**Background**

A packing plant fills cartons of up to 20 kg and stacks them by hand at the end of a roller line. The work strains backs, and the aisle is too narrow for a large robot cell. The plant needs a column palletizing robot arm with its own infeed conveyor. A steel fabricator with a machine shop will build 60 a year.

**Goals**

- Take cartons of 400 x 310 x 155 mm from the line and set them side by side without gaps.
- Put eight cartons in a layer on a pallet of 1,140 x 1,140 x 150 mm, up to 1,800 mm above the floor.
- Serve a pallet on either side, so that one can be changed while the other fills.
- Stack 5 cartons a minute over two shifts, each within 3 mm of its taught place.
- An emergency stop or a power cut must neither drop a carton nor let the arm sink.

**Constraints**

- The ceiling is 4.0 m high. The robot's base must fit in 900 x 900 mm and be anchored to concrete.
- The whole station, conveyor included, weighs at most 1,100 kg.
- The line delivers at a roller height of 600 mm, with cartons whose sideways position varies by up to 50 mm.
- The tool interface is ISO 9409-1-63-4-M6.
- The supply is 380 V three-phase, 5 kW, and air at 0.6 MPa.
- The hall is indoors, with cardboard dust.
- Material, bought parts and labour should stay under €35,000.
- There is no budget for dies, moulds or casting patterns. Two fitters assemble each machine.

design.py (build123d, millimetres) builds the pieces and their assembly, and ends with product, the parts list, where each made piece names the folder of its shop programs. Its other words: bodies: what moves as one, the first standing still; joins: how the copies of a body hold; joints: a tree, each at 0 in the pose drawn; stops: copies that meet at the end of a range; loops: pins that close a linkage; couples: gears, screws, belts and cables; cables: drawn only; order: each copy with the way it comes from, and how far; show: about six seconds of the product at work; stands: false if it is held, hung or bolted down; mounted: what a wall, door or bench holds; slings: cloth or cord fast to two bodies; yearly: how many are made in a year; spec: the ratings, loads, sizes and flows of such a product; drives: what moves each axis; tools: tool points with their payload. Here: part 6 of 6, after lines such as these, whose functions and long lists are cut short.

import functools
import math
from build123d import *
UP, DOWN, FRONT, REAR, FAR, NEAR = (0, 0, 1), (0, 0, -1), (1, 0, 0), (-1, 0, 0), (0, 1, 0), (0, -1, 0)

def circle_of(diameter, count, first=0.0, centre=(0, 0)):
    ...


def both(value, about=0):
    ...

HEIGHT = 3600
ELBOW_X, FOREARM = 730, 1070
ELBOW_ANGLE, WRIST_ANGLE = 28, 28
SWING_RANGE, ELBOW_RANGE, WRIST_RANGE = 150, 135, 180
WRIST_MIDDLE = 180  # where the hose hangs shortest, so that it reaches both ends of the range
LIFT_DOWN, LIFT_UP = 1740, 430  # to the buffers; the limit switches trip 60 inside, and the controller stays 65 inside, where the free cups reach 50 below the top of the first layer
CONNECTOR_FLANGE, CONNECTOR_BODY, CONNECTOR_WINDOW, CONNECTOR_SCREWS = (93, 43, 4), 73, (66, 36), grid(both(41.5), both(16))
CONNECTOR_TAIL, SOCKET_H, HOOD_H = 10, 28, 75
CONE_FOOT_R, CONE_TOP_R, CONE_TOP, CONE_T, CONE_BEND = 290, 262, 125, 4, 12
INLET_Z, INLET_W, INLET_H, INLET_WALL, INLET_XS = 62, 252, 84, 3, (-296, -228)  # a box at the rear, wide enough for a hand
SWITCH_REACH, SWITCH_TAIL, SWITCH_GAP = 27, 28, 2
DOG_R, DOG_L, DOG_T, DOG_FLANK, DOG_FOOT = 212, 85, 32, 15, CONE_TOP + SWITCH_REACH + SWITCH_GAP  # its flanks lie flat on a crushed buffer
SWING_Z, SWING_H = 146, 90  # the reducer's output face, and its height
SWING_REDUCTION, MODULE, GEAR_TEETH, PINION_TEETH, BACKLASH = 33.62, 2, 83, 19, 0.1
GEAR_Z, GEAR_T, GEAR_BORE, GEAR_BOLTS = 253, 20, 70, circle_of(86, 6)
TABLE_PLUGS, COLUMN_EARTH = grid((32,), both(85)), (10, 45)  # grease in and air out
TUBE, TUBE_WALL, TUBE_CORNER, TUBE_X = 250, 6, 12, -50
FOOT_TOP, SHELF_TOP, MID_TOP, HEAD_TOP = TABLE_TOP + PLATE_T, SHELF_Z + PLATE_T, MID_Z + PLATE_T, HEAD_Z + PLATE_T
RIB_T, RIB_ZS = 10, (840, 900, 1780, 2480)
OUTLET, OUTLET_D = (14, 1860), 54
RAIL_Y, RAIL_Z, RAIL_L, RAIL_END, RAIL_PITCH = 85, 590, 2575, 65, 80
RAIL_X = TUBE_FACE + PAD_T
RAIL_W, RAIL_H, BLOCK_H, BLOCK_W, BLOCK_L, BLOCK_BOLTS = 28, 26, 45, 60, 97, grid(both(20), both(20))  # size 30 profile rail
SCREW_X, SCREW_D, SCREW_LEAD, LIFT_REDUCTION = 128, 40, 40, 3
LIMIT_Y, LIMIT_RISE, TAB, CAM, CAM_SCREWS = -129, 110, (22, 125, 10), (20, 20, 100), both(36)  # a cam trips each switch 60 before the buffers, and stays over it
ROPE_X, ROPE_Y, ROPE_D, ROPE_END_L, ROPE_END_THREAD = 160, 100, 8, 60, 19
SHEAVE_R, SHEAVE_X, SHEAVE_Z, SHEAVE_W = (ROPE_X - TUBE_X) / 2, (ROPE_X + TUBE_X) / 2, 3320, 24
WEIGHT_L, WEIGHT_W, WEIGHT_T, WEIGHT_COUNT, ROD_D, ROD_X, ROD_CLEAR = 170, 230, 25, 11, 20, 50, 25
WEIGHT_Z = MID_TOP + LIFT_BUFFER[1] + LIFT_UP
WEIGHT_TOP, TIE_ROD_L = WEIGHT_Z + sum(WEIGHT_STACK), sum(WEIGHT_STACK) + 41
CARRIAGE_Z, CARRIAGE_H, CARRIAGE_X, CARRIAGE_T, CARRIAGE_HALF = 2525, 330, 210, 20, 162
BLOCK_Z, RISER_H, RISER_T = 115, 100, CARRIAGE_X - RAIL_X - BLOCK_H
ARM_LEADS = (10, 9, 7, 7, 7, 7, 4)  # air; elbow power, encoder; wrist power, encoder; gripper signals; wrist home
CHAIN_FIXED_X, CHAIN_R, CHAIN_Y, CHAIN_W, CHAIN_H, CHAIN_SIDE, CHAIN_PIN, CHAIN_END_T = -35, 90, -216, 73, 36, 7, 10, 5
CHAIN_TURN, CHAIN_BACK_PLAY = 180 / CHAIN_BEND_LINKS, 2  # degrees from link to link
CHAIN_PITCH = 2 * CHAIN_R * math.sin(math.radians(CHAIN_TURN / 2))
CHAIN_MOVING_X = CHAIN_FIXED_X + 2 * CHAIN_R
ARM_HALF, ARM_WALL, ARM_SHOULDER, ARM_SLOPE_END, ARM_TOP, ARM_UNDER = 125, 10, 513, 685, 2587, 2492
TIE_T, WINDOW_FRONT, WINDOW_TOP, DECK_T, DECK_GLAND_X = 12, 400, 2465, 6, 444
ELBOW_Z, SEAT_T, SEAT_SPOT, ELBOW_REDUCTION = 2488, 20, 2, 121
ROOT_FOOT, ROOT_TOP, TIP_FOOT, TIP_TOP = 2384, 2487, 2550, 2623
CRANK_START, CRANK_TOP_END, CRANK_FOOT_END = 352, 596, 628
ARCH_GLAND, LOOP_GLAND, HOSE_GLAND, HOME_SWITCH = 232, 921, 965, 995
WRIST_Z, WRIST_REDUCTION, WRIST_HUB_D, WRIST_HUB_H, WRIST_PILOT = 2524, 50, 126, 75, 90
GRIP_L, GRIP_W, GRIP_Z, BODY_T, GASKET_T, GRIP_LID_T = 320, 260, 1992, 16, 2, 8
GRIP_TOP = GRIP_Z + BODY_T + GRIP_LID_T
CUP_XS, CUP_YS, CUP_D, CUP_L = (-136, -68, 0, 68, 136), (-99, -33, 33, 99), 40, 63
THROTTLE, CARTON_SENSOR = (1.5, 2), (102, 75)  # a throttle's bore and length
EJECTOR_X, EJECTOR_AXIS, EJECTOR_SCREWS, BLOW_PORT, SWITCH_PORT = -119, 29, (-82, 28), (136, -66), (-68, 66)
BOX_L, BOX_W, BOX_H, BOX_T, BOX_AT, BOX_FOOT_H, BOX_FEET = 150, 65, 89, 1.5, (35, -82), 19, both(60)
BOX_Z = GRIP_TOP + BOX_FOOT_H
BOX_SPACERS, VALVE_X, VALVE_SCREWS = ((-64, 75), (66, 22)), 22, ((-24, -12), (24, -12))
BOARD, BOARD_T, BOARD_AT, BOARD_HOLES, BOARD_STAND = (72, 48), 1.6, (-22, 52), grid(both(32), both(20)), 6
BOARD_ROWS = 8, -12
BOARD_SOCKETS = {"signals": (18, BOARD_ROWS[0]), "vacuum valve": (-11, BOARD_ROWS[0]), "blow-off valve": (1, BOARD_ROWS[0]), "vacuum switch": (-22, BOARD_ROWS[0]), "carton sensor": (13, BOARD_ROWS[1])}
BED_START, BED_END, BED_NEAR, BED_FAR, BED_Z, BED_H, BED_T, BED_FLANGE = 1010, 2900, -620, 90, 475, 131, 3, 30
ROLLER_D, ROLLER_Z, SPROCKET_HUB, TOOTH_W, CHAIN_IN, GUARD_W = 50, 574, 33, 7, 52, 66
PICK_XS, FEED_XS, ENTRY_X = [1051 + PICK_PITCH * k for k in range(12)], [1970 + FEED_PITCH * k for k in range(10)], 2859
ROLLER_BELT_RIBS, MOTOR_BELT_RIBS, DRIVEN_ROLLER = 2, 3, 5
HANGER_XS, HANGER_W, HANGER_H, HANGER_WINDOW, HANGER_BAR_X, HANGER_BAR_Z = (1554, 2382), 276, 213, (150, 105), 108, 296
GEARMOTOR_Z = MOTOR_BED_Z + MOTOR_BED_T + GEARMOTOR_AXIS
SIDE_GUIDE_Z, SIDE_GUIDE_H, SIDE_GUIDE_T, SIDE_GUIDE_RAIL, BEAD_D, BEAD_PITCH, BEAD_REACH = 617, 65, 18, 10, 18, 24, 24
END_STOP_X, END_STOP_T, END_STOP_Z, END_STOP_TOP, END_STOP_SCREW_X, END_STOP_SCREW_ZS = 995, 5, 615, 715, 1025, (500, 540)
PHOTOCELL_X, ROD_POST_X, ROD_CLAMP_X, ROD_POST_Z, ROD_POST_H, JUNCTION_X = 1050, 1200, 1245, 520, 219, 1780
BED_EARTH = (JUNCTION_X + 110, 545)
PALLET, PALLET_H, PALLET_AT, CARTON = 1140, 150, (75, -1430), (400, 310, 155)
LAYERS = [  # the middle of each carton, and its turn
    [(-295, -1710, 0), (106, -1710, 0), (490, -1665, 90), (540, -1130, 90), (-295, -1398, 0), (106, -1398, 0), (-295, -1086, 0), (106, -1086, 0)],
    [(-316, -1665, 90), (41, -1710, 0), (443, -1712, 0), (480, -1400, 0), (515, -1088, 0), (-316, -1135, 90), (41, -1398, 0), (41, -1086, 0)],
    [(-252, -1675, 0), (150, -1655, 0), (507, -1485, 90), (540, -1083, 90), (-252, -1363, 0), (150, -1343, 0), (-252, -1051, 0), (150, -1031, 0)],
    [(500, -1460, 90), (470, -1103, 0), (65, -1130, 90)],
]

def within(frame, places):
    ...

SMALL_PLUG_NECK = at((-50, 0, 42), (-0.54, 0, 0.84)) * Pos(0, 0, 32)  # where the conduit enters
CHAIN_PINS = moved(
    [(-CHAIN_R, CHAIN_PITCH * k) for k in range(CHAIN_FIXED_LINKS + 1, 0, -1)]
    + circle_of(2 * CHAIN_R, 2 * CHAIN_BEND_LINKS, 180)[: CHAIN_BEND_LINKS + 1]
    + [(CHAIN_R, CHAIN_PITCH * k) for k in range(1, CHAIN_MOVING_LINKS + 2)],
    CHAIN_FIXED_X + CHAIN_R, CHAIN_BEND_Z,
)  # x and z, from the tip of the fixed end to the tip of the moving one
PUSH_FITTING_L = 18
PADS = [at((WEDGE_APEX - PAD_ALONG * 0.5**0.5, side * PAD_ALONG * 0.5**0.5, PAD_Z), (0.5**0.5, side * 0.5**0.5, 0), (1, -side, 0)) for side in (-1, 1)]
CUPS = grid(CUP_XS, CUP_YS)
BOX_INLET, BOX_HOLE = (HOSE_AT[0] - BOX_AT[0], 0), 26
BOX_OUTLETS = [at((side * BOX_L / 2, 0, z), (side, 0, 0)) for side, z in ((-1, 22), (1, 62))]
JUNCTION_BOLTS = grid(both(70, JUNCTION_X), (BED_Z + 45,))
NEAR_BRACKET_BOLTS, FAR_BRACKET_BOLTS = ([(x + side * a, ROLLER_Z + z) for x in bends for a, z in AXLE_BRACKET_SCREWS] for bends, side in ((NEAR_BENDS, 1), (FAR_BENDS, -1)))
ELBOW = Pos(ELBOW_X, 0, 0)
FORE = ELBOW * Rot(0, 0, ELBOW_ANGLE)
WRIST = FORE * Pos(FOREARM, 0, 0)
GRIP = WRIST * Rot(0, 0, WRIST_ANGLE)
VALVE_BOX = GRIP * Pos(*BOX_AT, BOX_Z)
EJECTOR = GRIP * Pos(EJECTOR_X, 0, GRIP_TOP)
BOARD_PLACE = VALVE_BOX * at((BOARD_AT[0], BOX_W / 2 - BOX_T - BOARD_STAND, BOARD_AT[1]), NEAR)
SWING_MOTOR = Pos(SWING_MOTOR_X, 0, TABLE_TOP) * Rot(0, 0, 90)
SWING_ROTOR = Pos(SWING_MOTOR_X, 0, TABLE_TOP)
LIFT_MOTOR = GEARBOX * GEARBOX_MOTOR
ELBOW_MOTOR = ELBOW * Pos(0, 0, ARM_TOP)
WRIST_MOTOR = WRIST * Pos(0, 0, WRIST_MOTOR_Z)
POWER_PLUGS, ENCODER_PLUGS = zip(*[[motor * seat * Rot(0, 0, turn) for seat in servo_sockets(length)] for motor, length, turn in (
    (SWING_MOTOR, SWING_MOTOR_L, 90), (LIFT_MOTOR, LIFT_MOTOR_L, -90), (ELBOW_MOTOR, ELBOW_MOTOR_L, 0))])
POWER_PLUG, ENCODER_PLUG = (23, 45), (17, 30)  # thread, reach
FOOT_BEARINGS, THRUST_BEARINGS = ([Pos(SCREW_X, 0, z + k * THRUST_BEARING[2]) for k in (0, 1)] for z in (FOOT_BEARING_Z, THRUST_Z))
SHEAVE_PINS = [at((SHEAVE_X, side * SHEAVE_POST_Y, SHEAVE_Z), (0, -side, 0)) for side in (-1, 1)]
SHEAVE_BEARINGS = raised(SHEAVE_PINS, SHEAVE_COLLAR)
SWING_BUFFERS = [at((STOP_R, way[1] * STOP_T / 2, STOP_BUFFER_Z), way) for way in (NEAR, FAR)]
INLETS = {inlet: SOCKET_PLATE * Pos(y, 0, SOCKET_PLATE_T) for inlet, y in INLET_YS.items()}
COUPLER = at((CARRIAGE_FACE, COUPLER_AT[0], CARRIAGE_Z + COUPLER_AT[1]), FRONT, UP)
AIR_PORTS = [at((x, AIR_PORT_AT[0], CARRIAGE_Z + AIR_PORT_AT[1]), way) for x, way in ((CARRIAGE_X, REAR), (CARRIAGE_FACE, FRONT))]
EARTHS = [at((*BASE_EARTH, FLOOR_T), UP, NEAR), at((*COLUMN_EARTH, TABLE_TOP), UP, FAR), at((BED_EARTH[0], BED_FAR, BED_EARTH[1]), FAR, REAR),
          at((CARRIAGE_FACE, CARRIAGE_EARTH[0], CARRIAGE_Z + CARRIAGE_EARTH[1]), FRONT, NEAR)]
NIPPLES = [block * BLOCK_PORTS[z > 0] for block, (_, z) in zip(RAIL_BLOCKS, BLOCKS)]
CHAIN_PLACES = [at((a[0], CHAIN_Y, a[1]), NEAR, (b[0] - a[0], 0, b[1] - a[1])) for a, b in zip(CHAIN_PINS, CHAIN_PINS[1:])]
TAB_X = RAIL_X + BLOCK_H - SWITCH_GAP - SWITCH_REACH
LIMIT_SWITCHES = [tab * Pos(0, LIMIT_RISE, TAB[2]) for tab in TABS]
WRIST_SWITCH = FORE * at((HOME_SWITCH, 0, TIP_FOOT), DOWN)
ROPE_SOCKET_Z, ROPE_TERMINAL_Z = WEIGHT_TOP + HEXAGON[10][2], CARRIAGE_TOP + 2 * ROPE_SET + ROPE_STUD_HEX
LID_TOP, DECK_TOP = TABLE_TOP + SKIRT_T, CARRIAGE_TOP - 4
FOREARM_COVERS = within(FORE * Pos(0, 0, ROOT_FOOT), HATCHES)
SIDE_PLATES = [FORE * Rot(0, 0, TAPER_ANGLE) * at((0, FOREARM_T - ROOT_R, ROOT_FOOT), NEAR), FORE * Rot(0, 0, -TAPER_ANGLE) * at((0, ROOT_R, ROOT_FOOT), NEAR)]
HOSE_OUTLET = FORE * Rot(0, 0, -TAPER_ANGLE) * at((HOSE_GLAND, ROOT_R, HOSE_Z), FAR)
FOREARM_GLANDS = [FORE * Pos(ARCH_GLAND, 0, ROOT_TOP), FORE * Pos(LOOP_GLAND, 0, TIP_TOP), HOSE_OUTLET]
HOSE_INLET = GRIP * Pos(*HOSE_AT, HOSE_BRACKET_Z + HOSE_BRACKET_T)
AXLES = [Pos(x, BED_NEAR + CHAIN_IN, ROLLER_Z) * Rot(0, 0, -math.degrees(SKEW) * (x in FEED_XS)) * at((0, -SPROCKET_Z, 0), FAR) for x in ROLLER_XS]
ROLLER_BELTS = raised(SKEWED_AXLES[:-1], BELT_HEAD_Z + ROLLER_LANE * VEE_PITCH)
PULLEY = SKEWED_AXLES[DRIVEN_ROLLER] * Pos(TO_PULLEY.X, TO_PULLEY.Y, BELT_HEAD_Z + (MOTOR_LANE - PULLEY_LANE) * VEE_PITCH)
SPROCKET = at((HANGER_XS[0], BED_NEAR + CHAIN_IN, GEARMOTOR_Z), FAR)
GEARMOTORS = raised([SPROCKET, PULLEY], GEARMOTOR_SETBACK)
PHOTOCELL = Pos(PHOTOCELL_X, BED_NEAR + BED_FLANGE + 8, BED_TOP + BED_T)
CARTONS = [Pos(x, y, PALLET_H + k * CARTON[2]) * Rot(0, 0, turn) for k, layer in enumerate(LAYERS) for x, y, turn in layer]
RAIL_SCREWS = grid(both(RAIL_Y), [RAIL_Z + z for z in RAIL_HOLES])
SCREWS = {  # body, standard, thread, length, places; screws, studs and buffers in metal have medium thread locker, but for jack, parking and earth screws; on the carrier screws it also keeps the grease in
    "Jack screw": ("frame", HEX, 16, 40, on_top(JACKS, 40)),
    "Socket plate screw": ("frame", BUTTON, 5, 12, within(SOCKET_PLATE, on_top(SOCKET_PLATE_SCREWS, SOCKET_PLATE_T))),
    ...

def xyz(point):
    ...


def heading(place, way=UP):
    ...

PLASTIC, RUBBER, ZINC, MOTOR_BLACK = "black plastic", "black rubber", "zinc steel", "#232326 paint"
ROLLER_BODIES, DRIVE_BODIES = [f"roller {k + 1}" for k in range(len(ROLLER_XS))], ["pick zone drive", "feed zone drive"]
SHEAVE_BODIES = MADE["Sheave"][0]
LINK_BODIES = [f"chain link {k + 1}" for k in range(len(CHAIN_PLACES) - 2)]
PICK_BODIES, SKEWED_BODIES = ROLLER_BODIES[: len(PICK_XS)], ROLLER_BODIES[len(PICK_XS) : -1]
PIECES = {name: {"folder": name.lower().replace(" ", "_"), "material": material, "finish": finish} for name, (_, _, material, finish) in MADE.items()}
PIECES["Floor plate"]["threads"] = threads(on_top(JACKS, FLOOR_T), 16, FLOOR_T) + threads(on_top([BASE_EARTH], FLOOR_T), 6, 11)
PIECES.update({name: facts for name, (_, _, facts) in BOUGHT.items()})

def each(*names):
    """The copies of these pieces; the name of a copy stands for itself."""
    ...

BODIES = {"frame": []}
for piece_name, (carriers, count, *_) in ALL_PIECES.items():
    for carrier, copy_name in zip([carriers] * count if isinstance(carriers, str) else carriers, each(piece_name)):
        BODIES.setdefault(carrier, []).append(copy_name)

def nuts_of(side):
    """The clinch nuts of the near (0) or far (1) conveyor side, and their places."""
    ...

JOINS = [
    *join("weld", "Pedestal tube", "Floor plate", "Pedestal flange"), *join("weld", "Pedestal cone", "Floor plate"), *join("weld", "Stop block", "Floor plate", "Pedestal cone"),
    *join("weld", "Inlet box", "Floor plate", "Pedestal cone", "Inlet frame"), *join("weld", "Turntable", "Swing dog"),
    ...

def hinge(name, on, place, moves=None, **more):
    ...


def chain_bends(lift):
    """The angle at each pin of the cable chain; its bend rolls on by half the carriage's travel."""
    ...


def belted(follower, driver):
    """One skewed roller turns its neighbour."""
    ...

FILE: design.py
JOINTS = [
    hinge("swing", "frame", Pos(0, 0, SWING_Z), "column", range=both(SWING_RANGE)),
    {"name": "lift", "type": "slide", "on": "column", "moves": "carriage", "at": [RAIL_X, 0, CARRIAGE_Z], "axis": UP, "range": [-LIFT_DOWN, LIFT_UP]},
    hinge("elbow", "carriage", ELBOW * Pos(0, 0, ELBOW_Z), "forearm", range=both(ELBOW_RANGE, -ELBOW_ANGLE)),
    hinge("wrist", "forearm", WRIST * Pos(0, 0, WRIST_Z), "gripper", range=both(WRIST_RANGE, WRIST_MIDDLE - WRIST_ANGLE)),
    hinge("swing gear", "column", Pos(0, 0, GEAR_Z)),
    hinge("swing rotor", "column", SWING_MOTOR),
    hinge("ball screw", "column", THRUST_BEARINGS[0]),
    hinge("lift rotor", "column", LIFT_MOTOR),
    {"name": "counterweight", "type": "slide", "on": "column", "moves": "counterweight", "at": [TUBE_X, 0, WEIGHT_Z], "axis": UP, "range": [-LIFT_UP, LIFT_DOWN]},
    *[hinge(name, "column", place) for name, place in zip(SHEAVE_BODIES, SHEAVE_BEARINGS)],
    hinge("elbow rotor", "carriage", ELBOW_MOTOR),
    hinge("wrist rotor", "forearm", WRIST_MOTOR),
    *[hinge(name, on, place, range=[-CHAIN_BACK_PLAY - bend, CHAIN_TURN - bend], limp=True) for name, on, place, bend in zip(LINK_BODIES, ["column", *LINK_BODIES], CHAIN_PLACES[1:], chain_bends(0))],
    *[hinge(name, "frame", place) for name, place in zip(DRIVE_BODIES + ROLLER_BODIES, GEARMOTORS + AXLES)],
]
COUPLES = [
    {"follows": "swing gear", "drive": "swing", "ratio": SWING_REDUCTION, "between": ["Swing reducer input-1", "Swing reducer carrier-1"], "unit": True},
    {"follows": "swing rotor", "drive": "swing gear", "ratio": -GEAR_TEETH / PINION_TEETH, "between": ["Pinion-1", "Centre gear-1"]},
    {"follows": "ball screw", "drive": "lift", "ratio": -360 / SCREW_LEAD, "between": ["Ball screw-1", "Ball nut-1"], "unit": True},
    {"follows": "lift rotor", "drive": "ball screw", "ratio": LIFT_REDUCTION, "between": ["Lift gearbox input-1", "Lift gearbox output-1"], "unit": True},
    {"follows": "counterweight", "drive": "lift", "ratio": -1, "cable": True},
    {"follows": "elbow rotor", "drive": "elbow", "ratio": ELBOW_REDUCTION, "between": ["Elbow reducer input-1", "Elbow reducer output-1"], "unit": True},
    {"follows": "wrist rotor", "drive": "wrist", "ratio": WRIST_REDUCTION, "between": ["Wrist reducer input-1", "Wrist reducer output-1"], "unit": True},
    *[{"follows": body, "drive": DRIVE_BODIES[0], "between": [*BODIES[body], "Drive sprocket-1"], "belt": "Pick zone chain-1"} for body in PICK_BODIES],
    {"follows": SKEWED_BODIES[DRIVEN_ROLLER], "drive": DRIVE_BODIES[1], "between": [*BODIES[SKEWED_BODIES[DRIVEN_ROLLER]], "Drive pulley-1"], "belt": "Motor belt-1"},
    *[belted(k + 1, k) for k in range(DRIVEN_ROLLER, len(ROLLER_BELTS))],
    *[belted(k - 1, k) for k in range(DRIVEN_ROLLER, 0, -1)],
]
DRIVES = [
    {"joint": "swing", "by": ["Swing motor-1", "Swing rotor-1"], "rated": 560, "peak": 1680, "speed": 120, "brake": True},
    {"joint": "lift", "by": ["Lift motor-1", "Lift rotor-1"], "rated": 2600, "peak": 7000, "speed": 650, "brake": True},
    {"joint": "elbow", "by": ["Elbow motor-1", "Elbow rotor-1"], "rated": 310, "peak": 920, "speed": 148, "brake": True},
    {"joint": "wrist", "by": ["Wrist motor-1", "Wrist rotor-1"], "rated": 58, "peak": 130, "speed": 360},
    *[{"joint": body, "by": [motor, shaft], "rated": 18, "peak": 36, "speed": 560} for body, motor, shaft in zip(DRIVE_BODIES, each("Gearmotor"), each("Gearmotor shaft"))],
]


# ================= Order of assembly
def put(way, travel, *names, **more):
    return [{"put": each(*names), "from": way, "travel": travel, **more}]


def steer(path, *names):
    return [{"put": each(*names), "path": path}]


def first(*names):
    return [{"put": each(*names)}]


def put_along(copies_and_places, travel):
    """Each copy along its own axis; those that share a way go in together."""
    ways = {}
    for copy, place in copies_and_places:
        ways.setdefault(tuple(heading(place)), []).append(copy)
    return [step for way, some in ways.items() for step in put(way, travel, *some)]


def put_each(name, places, travel, start=0):
    return put_along(zip(each(name)[start:], places), travel)


def drive(*names):
    return [step for name in names for step in put_each(name, SCREWS[name][4], SCREWS[name][3] + 2)]


def group(name, *steps):
    return [{"group": name, "steps": [step for some in steps for step in some]}]


def unit(name, way, travel, *steps):
    """Built aside, then put in."""
    return group(name, *steps) + put(way, travel, "@" + name)


def servo(name, way, travel, key_way, *more):
    """A motor gets its key, and what sits on its shaft, before it goes in."""
    return unit(f"{name.lower()} drive", way, travel, first(f"{name} motor", f"{name} rotor"), put(key_way, 10, f"{name} key"), *more)


def plug_in(k):
    return put(heading(POWER_PLUGS[k]), 12, f"Power plug-{k + 1}", f"Encoder plug-{k + 1}")


ALONG, ACROSS, BOX_FRONT = heading(FORE, FRONT), heading(FORE, FAR), heading(GRIP, NEAR)
COVERED = [k for k, (_, z) in enumerate(RAIL_SCREWS) if abs(abs(z - CARRIAGE_Z) - BLOCK_Z) < BLOCK_L / 2 + 8]  # rail screws under the blocks

BASE_ORDER = [
    first("Floor plate"), put(UP, 20, "Pedestal tube"), put(UP, 20, "Pedestal flange"), put(UP, 20, "Stop block"), put(UP, 230, "Pedestal cone"), put(REAR, 80, "Inlet box"), put(REAR, 10, "Inlet frame"),
    put_each("Swing buffer", SWING_BUFFERS, 18), put(UP, 35, "Swing home switch", "Carrier seal"),
    unit("cable tube", UP, 35, first("Cable tube"), put(DOWN, 25, "Cable bush-1"), put(UP, 25, "Cable bush-2")),
    unit("socket plate", REAR, 30, first("Socket plate"), put(REAR, 25, "Power socket", "Encoder socket", "Signal socket", "Air inlet"), drive("Power socket screw"), put(FRONT, 20, "Socket nut", "Small socket nut")),
    drive("Socket plate screw"), put(UP, 10, "Jack nut"), drive("Jack screw"),
    put(UP, 185, "Swing reducer carrier", "Swing reducer case", "Swing reducer input"), drive("Carrier screw"), put(UP, 120, "Swing case seal"),
    put(UP, 130, "Gear housing"), put(UP, 75, "Centre gear"), drive("Centre gear screw"), put(UP, 35, "Turntable seal"),
    unit("turntable", UP, 175, first("Turntable"), put(DOWN, 10, "Swing dog"), put(UP, 25, "Foot dowel")),
    drive("Turntable screw"), put(UP, 25, "Cable tube seal", "Motor seal-1", "Grease plug-1", "Grease plug-2", "Earth lug-1", "Earth lug-2"), put(UP, 12, "Earth screw-1", "Earth screw-2"),
    servo("Swing", UP, 80, heading(SWING_ROTOR, FRONT), put(DOWN, 55, "Pinion"), put(DOWN, 10, "End washer-1"), drive("Pinion screw")),
    drive("Swing motor screw"), plug_in(0),
]
COLUMN_ORDER = [
    unit("column", UP, 230,
         first("Foot plate"), put(UP, 20, "Foot side"), put(UP, 340, "Foot front"), put(UP, 20, "Mid plate", "Buffer shelf"), put(UP, 20, "Column tube"), put(FRONT, 20, "Rail pad", "Foot pad"),
         put(REAR, 300, "Column rib"), put(UP, 20, "Head plate"), put(UP, 20, "Head pad", "Sheave post", "Hood post"),
         put(FRONT, 80, "Switch tab"), put(FRONT, 35, "Limit switch"), put(UP, 30, "Lift buffer-1", "Lift buffer-2"), put(DOWN, 30, "Lift buffer-3", "Lift buffer-4"), steer([(0, 0, 16), (0, 65, 0), (0, 0, -130), (-200, 0, 0)], "Lift buffer-5"),
         put(UP, 2610, "Guide rod"), drive("Rod foot screw")),  # a hand reaches the buffer and the rods' feet through the mid plate's windows
    drive("Foot bolt"),
    put(FRONT, 120, "Rail-1", "Rail block-1", "Rail block-2"), put(FRONT, 120, "Rail-2", "Rail block-3", "Rail block-4"),
    put(FRONT, 35, *[copy for k, copy in enumerate(each("Rail screw")) if k not in COVERED]),
    put(FRONT, 35, *[each("Rail screw")[k] for k in COVERED], aside={block: [0, 0, -5 * RAIL_PITCH] for block in each("Rail block")}),
    put_each("Grease nipple", NIPPLES, 8),
    unit("counterweight", UP, 2130,  # craned in by its tie rods
         first("Weight plate-1"), *[put(UP, 10, plate) for plate in ["Weight shoe-1", *each("Weight plate")[1:-1], "Weight shoe-2", f"Weight plate-{WEIGHT_COUNT}"]],
         put(UP, TIE_ROD_L, "Tie rod"), put(UP, 30, "Weight nut"), put(DOWN, 15, "Tie rod nut"), put(UP, 25, "Rope socket")),
    unit("bridge", UP, 40, first("Rod bridge"), put(DOWN, 20, "Lift buffer-6")), drive("Bridge screw"), put(UP, 10, "Parking nut"), put(UP, 40, "Parking screw"),
    put(FAR, 20, "Sheave pin-1"), put(NEAR, 20, "Sheave pin-2"),
    *[group(body, first(f"Sheave-{k}"), put(heading(pin, DOWN), 25, f"Sheave bearing inner ring-{k}", f"Sheave bearing outer ring-{k}"),
           put(heading(pin, DOWN), 10, f"Sheave retainer-{k}"), put(heading(pin, DOWN), 14, *each("Retainer screw")[3 * k - 3:3 * k]))
      + steer([(0, 24 * way[1], 0), (0, 0, 250)], "@" + body) + put(way, 10, f"End washer-{k + 1}") + put(heading(pin, DOWN), 10, f"End washer-{k + 3}")
      for k, body, way, pin in zip((1, 2), SHEAVE_BODIES, (FAR, NEAR), SHEAVE_PINS)],
    drive("Sheave screw"), put(NEAR, 55, "Rope keeper-1"), put(FAR, 55, "Rope keeper-2"),
    unit("ball screw", FRONT, 120,
         first("Ball screw", "Ball nut"), put(UP, 850, "Nut housing"), drive("Ball nut screw"), put(FAR, 10, "Ball nut nipple"),
         put(DOWN, 60, "Foot bearing cover"), *[put(DOWN, 50, f"Foot bearing inner ring-{k}", f"Foot bearing outer ring-{k}") for k in (2, 1)], put(DOWN, 15, "Lock nut-2"),
         put(DOWN, 50, "Foot support"), drive("Foot bearing screw"), put(UP, 145, "Screw head"),
         *[put(UP, 150, f"Thrust bearing inner ring-{k}", f"Thrust bearing outer ring-{k}") for k in (1, 2)], put(UP, 120, "Lock nut-1")),
    drive("Screw head screw", "Foot support screw"), put(UP, 115, "Thrust shim"), put(UP, 115, "Thrust spacer"), put(FRONT, 10, "Ball screw key"),
    put(UP, 80, "Lift gearbox case", "Lift gearbox output", "Lift gearbox input"), drive("Gearbox screw"),
    servo("Lift", REAR, 70, DOWN), drive("Lift motor screw"), plug_in(1),
]
ARM_ORDER = [
    put(FRONT, 80, "Riser"), put(NEAR, 20, "Switch cam"), drive("Cam screw"), unit("carriage", FRONT, 60, first("Carriage plate"), put(FRONT, 20, "Lower lug", "Upper lug"), put_each("Arm air fitting", AIR_PORTS, 10), put(REAR, 35, "Tilt screw")),
    drive("Carriage screw", "Nut housing screw"),
    # With its four screws slack, the foot support is let down on the cover's screws until its shoulder hangs 0.1 under the outer rings, and is tightened there.
    # The cover's screws are then drawn crosswise to 5 Nm, which stretches the cold ball screw.
    # Each rope stud is started in the riser and in the rope's end, and is then turned into both at once while that end is held.
    put(UP, 10, "Rope nut"), put(UP, 30, "Rope stud"), put(UP, 30, "Left-hand nut"), put(UP, 20, "Left-hand rope end"),
    put(DOWN, 10, "Bellows frame-2"), put(UP, 10, "Bellows frame-3"), drive("Carriage frame screw"),
    unit("near cheek", REAR, 130, first("Cheek-1"), put(NEAR, 20, "Chain bracket")), put(FAR, 20, "Cheek-2"), drive("Cheek screw"),
    put(FRONT, 15, "Arm connector", "Earth lug-4"), drive("Coupler screw"), put(FRONT, 12, "Earth screw-4"), put(UP, 10, "Arm shim-1", "Arm shim-2"),
    unit("fixed arm", FRONT, 200,
         first("Lower tie"), put(UP, 20, "Wedge"), put(UP, 20, "Elbow seat"), put(NEAR, 80, "Arm side-1"), put(FAR, 80, "Arm side-2"), put(REAR, 180, "Upper tie"),
         put(FRONT, 130, "Elbow band"), put(UP, 20, "Arm deck", "Elbow deck"), put_each("Elbow pad", PADS, 15), drive("Pad screw"), put(UP, 15, "Conduit gland-1")),
    put(UP, 10, "Lower arm washer"), drive("Lower arm bolt"), put(NEAR, 60, "Arm shim-3"), put(FAR, 60, "Arm shim-4"), put(UP, 10, "Arm washer"), drive("Arm bolt"),
    # With the bolts snug, shims and tilt screws set the elbow's seat square to the rails. The bolts are tightened; then each pair of pilot holes
    # is drilled out and reamed through lug and tie at once, the lower ones from below and the upper ones from above.
    put(DOWN, 35, *each("Arm dowel")[:2]), put(UP, 35, *each("Arm dowel")[2:]), put(UP, 25, "Bolt cap"),
    put(UP, 110, "Elbow reducer case", "Elbow reducer output", "Elbow reducer input"), put(UP, 50, "Elbow seal"), put(UP, 60, "Motor adapter"), drive("Elbow case screw"),
    put(UP, 12, "Motor seal-2", "Grease plug-3", "Grease plug-4"),
    servo("Elbow", UP, 70, FRONT), drive("Elbow motor screw"), plug_in(2),
    unit("forearm", DOWN, 130,
         first("Bottom strip"), put(UP, 20, "Elbow hub", "Wrist hub", "Bulkhead"), put(UP, 20, "Top strip"), put(heading(SIDE_PLATES[0]), 20, "Near forearm side"), put(ACROSS, 20, "Far forearm side"),
         put(heading(FORE, REAR), 110, "Root band"), put(ALONG, 90, "Tip band"), put_each("Conduit gland", FOREARM_GLANDS, 15, 1), put(DOWN, 35, "Wrist home switch"), put(UP, 20, "Hub dowel")),
    drive("Hub screw"),
    put(DOWN, 30, "Hub cover"), drive("Hub cover screw"),
    unit("steady", DOWN, 40, first("Steady plate"), put(UP, 25, "Steady pin"), put(UP, 20, "Steady bearing inner ring", "Steady bearing outer ring")), drive("Steady plate bolt"),
    put(DOWN, 100, "Wrist reducer case", "Wrist reducer output", "Wrist reducer input"), drive("Wrist case screw"), servo("Wrist", UP, 40, ALONG), drive("Wrist motor screw"),
    put(heading(FORE, REAR), 12, "Wrist plug"), put_each("Forearm cover", FOREARM_COVERS, 10), drive("Forearm cover screw"),
    unit("wrist flange", DOWN, 20, first("Wrist flange"), put(heading(GRIP, FRONT), 15, "Home pin")), drive("Wrist flange screw"),
    unit("drop tube", DOWN, 20, first("Drop tube"), put(DOWN, 130, "Hose bracket"), put(UP, 10, "Tube flange"), put(DOWN, 10, "Tool flange"), put(UP, 15, "Conduit gland-5")),
    put(DOWN, 25, *each("Tube flange screw")[:3]), put(DOWN, 25, *each("Tube flange screw")[3:]),
]
GRIPPER_ORDER = [
    unit("gripper", DOWN, 130,
         first("Gripper body"), put(UP, 10, "Gasket"), put(UP, 10, "Gripper lid"), drive("Gripper lid screw"), put(DOWN, 35, "Carton sensor"), put(DOWN, 12, "Cup stem"), put(DOWN, 12, "Suction cup"),
         put(UP, 10, "Ejector seal"), put(UP, 12, "Centring ring", "Tool dowel", "Ejector", "Vacuum switch", "Blow-off fitting", "Box foot"), drive("Ejector screw"), put(heading(GRIP, FAR), 20, "Silencer"),
         unit("valve box", UP, 20,
              first("Valve tray"), put(UP, 5, "Clinch nut"), put(BOX_FRONT, 70, "Board spacer", "Box spacer"), put(BOX_FRONT, 70, "Terminal board"), drive("Board screw", "Spacer screw"),
              put(BOX_FRONT, 70, "Board nut"), put(BOX_FRONT, 70, "Valve block"), drive("Valve screw"), put(BOX_FRONT, 70, "Valve cover"), drive("Valve cover screw"),
              put_each("Box grommet", within(VALVE_BOX, BOX_OUTLETS + [Pos()]), 8)),
         drive("Valve box screw")),
    drive("Tool screw"),
]
COVER_ORDER = [
    *[unit(f"skirt {k}", way, 280, first(f"Skirt lid-{k}"), put(DOWN, 20, f"Skirt half-{k}")) for k, way in ((1, NEAR), (2, FAR))], drive("Lid screw"),
    group("near panel", first("Near panel"), put(NEAR, 10, "Grommet")),
    *[steer([(0, 4 * side, 0), (0, 0, 6), (0, 30 * side, 0)], panel) for side, panel in ((-1, "@near panel"), (1, "Far panel"))], drive("Side panel screw"),
    put(REAR, 10, "Rear panel", "Service door"), drive("Rear panel screw"), put(NEAR, 20, "Chain guide"), drive("Chain guide screw"),
    put(FRONT, 20, "Chain anchor"), drive("Fixed end screw"), [{"put": [link], "in_place": "opened"} for link in each("Chain link", "Chain end")], drive("Moving end screw"),
    put(UP, 10, "Bellows frame-1"), drive("Foot frame screw"),
    unit("hood", REAR, 460, first("Hood roof"), put(NEAR, 10, "Near hood side"), put(FAR, 10, "Far hood side"), put(FAR, 10, "Sensor arm"), drive("Sensor arm screw")),
    unit("head cap", UP, 20, first("Head cap"), put(DOWN, 10, "Bellows frame-4")), drive("Hood screw"), put(FRONT, 90, "Lower bellows", "Upper bellows"),
]
CONVEYOR_ORDER = [
    unit("conveyor", NEAR, 50,
         first("Near conveyor side"), put_along(nuts_of(0), 5), put(FAR, 40, "Trough end"), put(FAR, 50, "Chain trough"), put(UP, 140, "Chain shoe"), drive("Shoe screw"),
         steer([(0, 30, 0), (0, 0, 80)], *each("Axle bracket")[: len(FEED_XS)]), put(NEAR, 10, *each("Axle bracket screw")[: len(NEAR_BRACKET_BOLTS)]), put(FAR, 80, "Bed tie"),
         *[put(heading(place), 80, *unit_parts) for place, *unit_parts in zip(AXLES, each("Roller axle", "Skewed axle", "Entry axle"), each("Roller", "Skewed roller", "Entry roller"))],
         [{"put": each("Roller belt"), "in_place": "threaded"}],  # each head passes through its belts as its roller goes in
         unit("far side", FAR, 40, first("Far conveyor side"), put_along(nuts_of(1), 5),
              put(NEAR, 10, *each("Axle bracket")[len(FEED_XS) :]), put(FAR, 10, *each("Axle bracket screw")[len(NEAR_BRACKET_BOLTS) :])),
         drive("Bed tie screw", "Axle screw", "Skewed axle screw"), put(FAR, 10, "Earth lug-3"), put(FAR, 12, "Earth screw-3"),
         *[unit(f"leg frame {k}", DOWN, 100, first(f"Leg tie-{k}"), put(NEAR, 20, f"Leg-{a}"), put(FAR, 20, f"Leg-{b}"), put(NEAR, 10, f"Leg plate-{a}"), put(FAR, 10, f"Leg plate-{b}"),
                put(DOWN, 10, f"Leg end-{a}", f"Leg end-{b}"), put(DOWN, 10, f"Foot nut-{a}", f"Foot nut-{b}"), put(DOWN, 70, f"Levelling foot-{a}", f"Levelling foot-{b}"))
           for k, a, b in ((1, 1, 2), (2, 3, 4))],
         drive("Leg screw"),
         unit("zone drives", DOWN, 220, first("Hanger bar"), put(UP, 10, "Motor bed", "Feed motor bed"), drive("Motor bed screw"),
              *[put(UP, 20, motor, shaft) for motor, shaft in zip(each("Gearmotor"), each("Gearmotor shaft"))], drive("Gearmotor screw"),
              *[put(heading(place, FRONT), 10, f"Sprocket key-{k}") + put(heading(place, DOWN), 35, wheel) + put(heading(place, REAR), 10, f"Sprocket set screw-{k}")
                for k, wheel, place in ((1, "Drive sprocket", SPROCKET), (2, "Drive pulley", PULLEY))],
              put(NEAR, 35, *each("Hanger")[::2]), put(FAR, 35, *each("Hanger")[1::2]), drive("Hanger bar screw"), put(DOWN, 30, "Tension stud"), put(DOWN, 50, "Tension nut")),
         drive("Hanger screw"), [{"put": each("Pick zone chain"), "in_place": "opened"}],
         [{"put": each("Motor belt"), "in_place": "threaded"}],  # it has hung on its roller since that went in, and slips over the pulley before the studs draw the motor down
         group("sprocket guards", first("Sprocket guard"), put(UP, 5, "Sprocket guard nut")), steer([(0, -34, 0), (0, 0, -220)], "@sprocket guards"), drive("Sprocket guard screw"),
         put(UP, 10, "Chain guard"), drive("Guard screw"), put(UP, 10, "Photocell"), drive("Photocell screw"), put(REAR, 60, "End stop"), drive("End stop screw"),
         put(FAR, 15, "Guide post", "Junction box"), drive("Guide post screw", "Junction box screw"), put(UP, 100, "Side guide", "Guide beads"), drive("Side guide screw"),
         unit("sensor rod", NEAR, 20, first("Rod clamp"), put(REAR, 50, "Sensor rod")), drive("Rod clamp screw")),
    put(UP, 50, "Pallet stop"),
    put(UP, 50, "Pallet"),
    *[put(UP, 50, *[carton for carton, place in zip(each("Carton"), CARTONS) if place.position.Z == PALLET_H + k * CARTON[2]]) for k in range(len(LAYERS))],
]
ORDER = [step for stage in (BASE_ORDER, COLUMN_ORDER, ARM_ORDER, GRIPPER_ORDER, COVER_ORDER, CONVEYOR_ORDER) for steps in stage for step in steps]


# ================= Cables, tubes and ropes
def way(body, *corners, frame=Pos(), radius=None):
    return [(body, (frame * Pos(*corner)).position, radius) for corner in corners]


def lead(d, *ways, finish=RUBBER):
    """A cable from corner to corner; each corner is rounded to its radius, or to five diameters, as far as there is room."""
    bodies, points, radii = zip(*[corner for some in ways for corner in some])
    legs = [b - a for a, b in zip(points, points[1:])]
    half_turns = [0] + [math.tan(math.radians(a.get_angle(b)) / 2) for a, b in zip(legs, legs[1:])] + [0]
    through = [[bodies[0], xyz(points[0]), xyz(legs[0].normalized())]]
    for k in range(1, len(legs)):
        room = min(legs[j].length / (half_turns[j] + half_turns[j + 1] + 1e-9) for j in (k - 1, k))
        cut = min(radii[k] or 5 * d, room) * half_turns[k]
        for leg, side in ((legs[k - 1].normalized(), -1), (legs[k].normalized(), 1)):
            point = points[k] + leg * side * cut
            if (point - Vector(*through[-1][1])).length > 1:
                through.append([bodies[k], xyz(point), xyz(leg)])
    if (points[-1] - Vector(*through[-1][1])).length < 1:
        through.pop()
    return {"d": d, "finish": finish, "through": through + [[bodies[-1], xyz(points[-1]), xyz(legs[-1].normalized())]]}


IN_TUBE = circle_of(34, 10, 90) + circle_of(12, 4)
GAP_Y, FOOT_WAY_Z = -148, 545
ROW = [sum(ARM_LEADS[:k]) + d / 2 + k - (sum(ARM_LEADS) + len(ARM_LEADS) - 1) / 2 for k, d in enumerate(ARM_LEADS)]
IN_CONDUIT = {0: (0, -6), 3: (-7, 1.5), 4: (0, 6.5), 5: (7, 1.5), 6: (6, 7.5)}
AIR_TUBE, EARTH_WIRE, SIGNAL_LEAD = "#b5483c plastic", "#8fae2a plastic", "#b9b4ac plastic"
INLET_TAILS = {"power": CONNECTOR_TAIL, "encoders": 12, "signals": 12, "air": 18}
ARM_INLETS = ("air", "power", "encoders", "power", "encoders", "signals", "signals")


def from_socket(inlet):
    return way("frame", (0, 0, -INLET_TAILS[inlet]), (0, 0, -50), frame=INLETS[inlet])


def from_base(inlet, slot):
    """From a socket through the pedestal's window, round a slack coil that shares the swing's twist, and up through the cable tube."""
    r, z = 108 - 12 * (slot % 3), 42 + 9 * (slot // 3)
    coil = [(x, -y, z) for x, y in circle_of(2 * r, 8, -135)[:6] + circle_of(1.8 * r, 1, 135)]
    return from_socket(inlet) + way("frame", (-155, -10 * (slot % 3), z), *coil, radius=r) + way("frame", (*IN_TUBE[slot], z))


def up_the_column(inlet, slot, x):
    return from_base(inlet, slot) + way("column", (*IN_TUBE[slot], FOOT_WAY_Z), (x, GAP_Y, FOOT_WAY_Z))


def to_carriage(k):
    """Up beside the tube, out of the panel, and through the chain to the back of the arm's connector or air port. The gripper's lead has a bow of slack over the chain."""
    end = (COUPLER * Pos(-ROW[k], 0, -CONNECTOR_TAIL) if k else AIR_PORTS[0] * Pos(0, 0, PUSH_FITTING_L)).position
    x, y = OUTLET[0] + 12 + ROW[k], CHAIN_Y + ROW[k]
    out_x, out_z = OUTLET[0] + 8 + 0.6 * ROW[k], OUTLET[1] + 8 + 4 * (-1) ** k
    chain = [corner for body, (a, b) in zip([*LINK_BODIES, "carriage"], CHAIN_PINS[1:]) for corner in way(body, (a, y, b), radius=CHAIN_R)]
    bow = [(CHAIN_MOVING_X, y, 2505), (62, y - 30, 2555), (62, y - 30, 2620), (CHAIN_MOVING_X, y - 15, 2620)] * (k == 5)
    return (up_the_column(ARM_INLETS[k], k, x) + way("column", (x, GAP_Y, RIB_ZS[2] + 10), (out_x, GAP_Y, out_z), (CHAIN_FIXED_X, y, out_z)) + chain
            + way("carriage", *bow, (CHAIN_MOVING_X, y, end.Z), (CHAIN_MOVING_X, end.Y, end.Z), tuple(end)))


def into_arm(k):
    if k == 0:
        return way("carriage", (0, 0, PUSH_FITTING_L), (0, 0, HOOD_H + 35), frame=AIR_PORTS[1])
    return way("carriage", (-ROW[k], 0, HOOD_H), (-ROW[k], 0, HOOD_H + 35), frame=COUPLER)


def arch(x=0, y=0):
    return (way("carriage", (DECK_GLAND_X + x, y, DECK_TOP + 30), (DECK_GLAND_X + x, y, 2865), radius=160) + way("carriage", (735 + x, 60 + y, 2870), radius=260)
            + way("forearm", (ARCH_GLAND + x, y, 2690), (ARCH_GLAND + x, y, ROOT_TOP + 30), frame=FORE, radius=400))


def loop(y=0):
    return way("forearm", (LOOP_GLAND, y, 2830), frame=FORE, radius=42) + way("forearm", (0, y, -5), frame=WRIST_MOTOR * SMALL_PLUG_NECK)


def hose(x=0, y=0):
    """A bow behind the tip is its slack for the wrist's whole turn"""
    return (way("forearm", (x, y, 150), frame=HOSE_OUTLET, radius=90) + way("forearm", (1160 + x, 200 + y, 2575), frame=FORE, radius=100)
            + way("gripper", (x, y, 215), frame=HOSE_INLET, radius=250))


def into_forearm(k):
    x, y = IN_CONDUIT[k]
    low, high = ROOT_FOOT + 40, TIP_FOOT + 26
    return (into_arm(k) + way("carriage", (DECK_GLAND_X + x, y, CARRIAGE_Z + 25)) + arch(x, y)
            + way("forearm", (ARCH_GLAND + x, y, low), (CRANK_START, ROW[k], low), (CRANK_FOOT_END - 20, ROW[k], high), (LOOP_GLAND - 110, ROW[k], high), frame=FORE))


def into_valve_box(k, x):
    a, b = IN_CONDUIT[k]
    return (into_forearm(k) + way("forearm", (a, 0, -85), frame=HOSE_OUTLET) + hose(a, 0) + way("gripper", (x - BOX_INLET[0], 0, 0), frame=HOSE_INLET))


def to_plug(body, plug, size, straight):
    return way(body, (size[1] + straight, 0, 17), (size[1], 0, 17), frame=plug)


def to_limit_switch(k, x):
    z = LIMIT_SWITCHES[k].position.Z
    return way("column", (x, GAP_Y, z - 30), (x + 25, LIMIT_Y - 2, z), (TAB_X - 60, LIMIT_Y, z), (TAB_X - SWITCH_TAIL, LIMIT_Y, z))


def to_earth(body, k, straight):
    return way(body, (18 + straight, 0, 3), (18, 0, 3), frame=EARTHS[k])


def to_wrist_motor(k):
    y = (ARM_LEADS[k] + 1) / 2 * (-1) ** k
    return into_forearm(k) + way("forearm", (LOOP_GLAND, y, TIP_FOOT + 26), frame=FORE) + loop(y)


def rope(y):
    top = SHEAVE_Z + SHEAVE_R
    return lead(ROPE_D, way("carriage", (ROPE_X, y, ROPE_TERMINAL_Z + ROPE_END_L)), way("column", (ROPE_X, y, top), (TUBE_X, y, top), radius=SHEAVE_R),
                way("counterweight", (TUBE_X, y, ROPE_SOCKET_Z + ROPE_END_L)), finish="steel")


def in_box(*corners):
    return way("gripper", *corners, frame=VALVE_BOX)


def to_board(socket, straight):
    x, y = BOARD_SOCKETS[socket]
    return way("gripper", (x, y, BOARD_T + 7 + straight), (x, y, BOARD_T + 7), frame=BOARD_PLACE)


JUNCTION_Z = JUNCTION_BOLTS[0][1] - 40
CABLES = [
    *[lead(d, from_base(inlet, slot), way("column", (*IN_TUBE[slot], plug.position.Z)), to_plug("column", plug, size, run))
      for d, inlet, slot, plug, size, run in ((10, "power", 7, POWER_PLUGS[0], POWER_PLUG, 55), (7, "encoders", 8, ENCODER_PLUGS[0], ENCODER_PLUG, 95))],
    *[lead(d, up_the_column(inlet, slot, x), way("column", (x, GAP_Y, HEAD_TOP + 60)), to_plug("column", plug, size, 65))
      for d, inlet, slot, x, plug, size in ((11, "power", 9, -80, POWER_PLUGS[1], POWER_PLUG), (7, "encoders", 10, -68, ENCODER_PLUGS[1], ENCODER_PLUG))],
    *[lead(d, to_carriage(k), finish={0: AIR_TUBE, 5: SIGNAL_LEAD}.get(k, RUBBER)) for k, d in enumerate(ARM_LEADS)],
    lead(ARM_LEADS[1], into_arm(1), way("carriage", (ARM_SHOULDER, -40, CARRIAGE_Z + 20)), to_plug("carriage", POWER_PLUGS[2], POWER_PLUG, 35)),
    lead(ARM_LEADS[2], into_arm(2), way("carriage", (ARM_SHOULDER, 35, CARRIAGE_Z + 10)), to_plug("carriage", ENCODER_PLUGS[2], ENCODER_PLUG, 115)),
    *[lead(ARM_LEADS[k], to_wrist_motor(k)) for k in (3, 4)],
    lead(ARM_LEADS[0], into_valve_box(0, 50), in_box((50, 0, BOX_T + 16)), finish=AIR_TUBE),
    lead(ARM_LEADS[5], into_valve_box(5, 60), in_box((60, -4, BOARD_AT[1] + BOARD_ROWS[0])), to_board("signals", 30)),
    lead(ARM_LEADS[6], into_forearm(6), way("forearm", (-45, 0, -50), (0, 0, -50), (0, 0, -SWITCH_TAIL), frame=WRIST_SWITCH)),
    lead(4, from_socket("signals"), way("frame", (-DOG_R, 0, INLET_Z), (-DOG_R, 0, CONE_TOP - SWITCH_TAIL))),
    lead(4, from_base("signals", 11), way("column", (*IN_TUBE[11], FOOT_WAY_Z - 40), (-44, GAP_Y, FOOT_WAY_Z - 40)), to_limit_switch(0, -44)),
    lead(4, up_the_column("signals", 12, -56), to_limit_switch(1, -56)),
    lead(5, from_base("power", 13), way("column", (*IN_TUBE[13], 440), (COLUMN_EARTH[0], 100, 440)), to_earth("column", 1, 37), finish=EARTH_WIRE),

    lead(5, way("frame", (CONNECTOR_BODY / 2, 0, 14), (CONNECTOR_BODY / 2 + 30, 0, 14), frame=INLETS["power"]), to_earth("frame", 0, 28), finish=EARTH_WIRE),
    lead(5, way("carriage", (-20, -CONNECTOR_FLANGE[1] / 2, 32), (-20, -50, 32), frame=COUPLER), to_earth("carriage", 3, 26), finish=EARTH_WIRE),
    lead(5, way("frame", (JUNCTION_X + 60, BED_FAR + 10, BED_EARTH[1])), to_earth("frame", 2, 12), finish=EARTH_WIRE),
    lead(27, arch(), finish=PLASTIC),
    lead(27, way("forearm", (0, 0, 30), frame=FOREARM_GLANDS[1]), loop(), finish=PLASTIC),
    lead(27, way("forearm", (0, 0, 30), frame=HOSE_OUTLET), hose(), way("gripper", (0, 0, 30), frame=HOSE_INLET), finish=PLASTIC),
    lead(8, in_box((VALVE_X - 32, -8, 12), (-45, -8, 22), (-BOX_L / 2 - 20, -4, 22)), way("gripper", (40, -125, 33), (0, -125, EJECTOR_AXIS), (0, -77, EJECTOR_AXIS), frame=EJECTOR), finish=PLASTIC),
    lead(6, in_box((VALVE_X + 17, -10, 40), (55, -10, 62), (BOX_L / 2 + 5, 0, 62)), way("gripper", (*BLOW_PORT, BOX_Z + 62), (*BLOW_PORT, GRIP_TOP + 18), frame=GRIP), finish="white plastic"),
    lead(4, way("gripper", (SWITCH_PORT[0], SWITCH_PORT[1] - 13, GRIP_TOP + 41), (SWITCH_PORT[0], BOX_AT[1] + 5, GRIP_TOP + 41), frame=GRIP), in_box((-44, -4, 22)), to_board("vacuum switch", 20)),
    lead(4, way("gripper", (*CARTON_SENSOR, GRIP_Z + SWITCH_TAIL), (*CARTON_SENSOR, BOX_Z + 8), (GRIP_L / 2, 0, BOX_Z + 8), (GRIP_L / 2, BOX_AT[1] - 28, BOX_Z + 8), (GRIP_L / 2, BOX_AT[1] + 4, BOX_Z + 68), frame=GRIP),
         in_box((BOX_L / 2 - 8, 4, 68), (60, 14, 68), (40, 14, 68), (10, -10, 54)), to_board("carton sensor", 26)),
    *[lead(3, in_box((VALVE_X + x, 4, BOX_T + 44), (VALVE_X + x, 4, BOX_H - 20)), to_board(socket, 14)) for x, socket in zip(both(9), ("vacuum valve", "blow-off valve"))],
    *[rope(y) for y in both(ROPE_Y)],
    *[lead(9, way("frame", (JUNCTION_X + a, BED_FAR + 28, JUNCTION_Z), (JUNCTION_X + a, BED_FAR + 28, GEARMOTOR_Z), (x + 190, BED_FAR - 90, GEARMOTOR_Z)), way("frame", (190, 0, 200), (100, 0, 200), frame=motor))
      for a, x, motor in zip((0, 35), HANGER_XS, GEARMOTORS)],
    lead(4, way("frame", (JUNCTION_X - 35, BED_FAR + 28, JUNCTION_Z), (JUNCTION_X - 35, BED_FAR + 28, BED_Z - 14), (JUNCTION_X - 35, BED_FAR - 45, BED_Z - 14), (JUNCTION_X - 35, BED_FAR - 45, BED_Z + 20),
                (PHOTOCELL_X + 30, BED_FAR - 45, BED_Z + 20), (PHOTOCELL_X + 30, BED_NEAR + 120, BED_Z + 20), (PHOTOCELL_X + 30, BED_NEAR + 80, BED_Z - 10), (PHOTOCELL_X + 30, BED_NEAR - 14, BED_Z - 10)),
         way("frame", (30, -52, 8), (0, -30, 8), (0, -6, 8), frame=PHOTOCELL)),
]


# ================= One cycle
TOOL_POINT = GRIP * Pos(0, 0, GRIP_Z - CUP_L)
PICK = (END_STOP_X + END_STOP_T + CARTON[0] / 2, BED_FAR - BEAD_REACH - CARTON[1] / 2, ROLLER_Z + ROLLER_D / 2 + CARTON[2])  # in the corner of end stop and side guide
PLACE = (-290, -1130, PALLET_H + 4 * CARTON[2])
TRAVEL_Z = 1250


def reach(x, y, z):
    """The moves that bring the cups' lips there, with the gripper square to the conveyor. The elbow bends as it does while both gates are shut."""
    bend = -math.acos((x * x + y * y - ELBOW_X**2 - FOREARM**2) / (2 * ELBOW_X * FOREARM))
    swing, bend = math.degrees(math.atan2(y, x) - math.atan2(FOREARM * math.sin(bend), ELBOW_X + FOREARM * math.cos(bend))), math.degrees(bend)
    return {"swing": round(swing, 1), "elbow": round(bend - ELBOW_ANGLE, 1), "wrist": round(-swing - bend - WRIST_ANGLE, 1), "lift": z - TOOL_POINT.position.Z}


def chain_pose(lift):
    return {name: round(bend - drawn, 2) for name, bend, drawn in list(zip(LINK_BODIES, chain_bends(lift), chain_bends(0)))[3:-3]}


def eased(*stations):
    steps, now = [], {"lift": 0}
    for goal, seconds in stations:
        count = math.ceil(abs(goal["lift"] - now["lift"]) / (1.5 * CHAIN_PITCH)) or 1
        for k in range(1, count + 1):
            part = (1 - math.cos(math.pi * k / count)) / 2
            pose = {joint: round(now.get(joint, 0) + (value - now.get(joint, 0)) * part, 1) for joint, value in goal.items()}
            steps.append({"move": {**pose, **chain_pose(pose["lift"])}, "seconds": round(seconds / count, 3), "steady": count > 1})
        now = {**now, **goal}
    return steps


SHOW = eased(
    ({**reach(*PICK[:2], TRAVEL_Z), "pick zone drive": -720, "feed zone drive": -720}, 1.2),
    (reach(*PICK), 0.8),
    (reach(*PICK[:2], TRAVEL_Z), 1.2),
    (reach(*PLACE[:2], TRAVEL_Z), 2.2),
    (reach(*PLACE), 1.2),
    ({"lift": 0}, 1.2),
    ({"swing": 0, "elbow": 0, "wrist": 0, "lift": 0}, 1.2),
)

product = {
    "name": "Single-column articulated carton palletizer",
    "yearly": 60,
    "pieces": PIECES,
    "bodies": BODIES,
    "joins": JOINS,
    "joints": JOINTS,
    "stops": [
        {"joint": "lift", "at": -LIFT_DOWN, "between": ["Riser-1", "Lift buffer-1"]},
        {"joint": "lift", "at": LIFT_UP, "between": ["Riser-2", "Lift buffer-3"]},
    ],
    "loops": [{"between": [LINK_BODIES[-1], "carriage"], "at": xyz(CHAIN_PLACES[-1]), "axis": NEAR}],
    "couples": COUPLES,
    "slings": [[copy, "column", "carriage"] for copy in each("Lower bellows", "Upper bellows")],
    "drives": DRIVES,
    "tools": [{"on": "Gripper body-1", "at": xyz(TOOL_POINT), "payload_kg": 20}],
    # Supply, from the cabinet through three unlike sockets in the base: 380 V three-phase behind a main switch and a 16 A breaker, to four servo drives
    # behind the stop contactor; 24 V 5 A, fused, for the three brakes (0.8 A each), valves and switches; 5 V 0.3 A from each drive to its encoder; air at 0.6 MPa.
    # Power socket: swing 1.5 kW (4.7 A, 14 A peak, lead 10), lift 2 kW (6 A, 18 A peak, lead 11) and elbow 1 kW (3 A, 9 A peak, lead 9), each with its brake output; wrist 0.4 kW (4 A peak, lead 7).
    # Its earth goes to screws of their own on floor plate and turntable, and by the arm's connector on the carriage (leads 5); the wrist motor's earth core earths the forearm. The gripper has only 24 V.
    # Encoder socket: the four encoders (leads 7), each to its own drive.
    # Signal socket: the gripper's terminal board (lead 7: two valve outputs, the inputs HELD from the vacuum switch and CARTON from the carton sensor); both home and both limit switches (leads 4) to the controller's inputs.
    # All that goes to the arm parts at the connector and the air port on the carriage plate.
    # Through the junction box: two contactors with overload relays feed the gearmotors (0.7 A each, leads 9); they too lie behind the stop contactor, and their coils are fed through the safety relay.
    # The arm carries on only while HELD and CARTON are both on. HELD switches at -55 kPa: an uncovered cup leaks 17 l/min through its throttle, so an open row leaves about -45 kPa and an empty gripper -15.
    # With a carton the controller holds the cups to 2 m/s, 3 m/s2 sideways (that of the curve included) and 2 m/s2 in lift, in an emergency stop too. At friction 0.5, 20 kg then need 356 N;
    # at 0.6 bar the cups pull 1290 N on their lips' bore and 739 N on their folds'.
    # The stop buttons on cabinet and pendant work a two-channel safety relay, and so must the fence's monitoring, when the arm isn't clear of a side whose gate is open. The relay drops the gearmotors' contactors at once; the servo drives brake along the path (stop category 1),
    # on those ramps with a carton and at peak torque without one, and after 1 s it drops the stop contactor and the brakes. Without power the spring brakes stop swing and elbow within 25 degrees. The vacuum stays on.
    # A limit switch drops the lift's brake at once. The carriage is run down onto its buffers before its motor or gearbox comes off; the counterweight then hangs at the top, on the ropes.
    # Before a rope comes off, the upper bellows is peeled back, the parking screw is put through the tube from the front and screwed home, and the carriage is raised 10, so that the counterweight
    # lies on the screw and both ropes are slack. Once they are off, the carriage goes back onto its buffers. The screw comes out only when the new ropes have lifted the counterweight from it.
    # Cabinet and fence stand by themselves and are left out. The leads in the pedestal are torsion cable for 180 degrees a metre, and have 0.9 m or more; each is one line for all its cores
    "cables": CABLES,
    "order": ORDER,
    "show": SHOW,
    "stands": False,
    "mounted": each("Floor plate", "Levelling foot", "Pallet stop", "Pallet"),  # four M20 anchors hold the floor plate, and two M12 anchors each pallet stop; feet and pallet only stand on the floor
    "spec": {
        "grams": 870000,
        "size": [None, None, HEIGHT],
        "volts": 380,
        "watts": 5000,
        "mates": [["Tool flange-1", "PCD 63"]],
        "flows": [{"of": "air", "bar": 0.6, "in": xyz(GRIP * Pos(*CUPS[0], GRIP_Z - 20)), "out": xyz(EJECTOR * Pos(0, 0, 6)), "bore": 4}],  # from behind a cup's throttle to the ejector, 0.6 bar below the air outside
    },
}
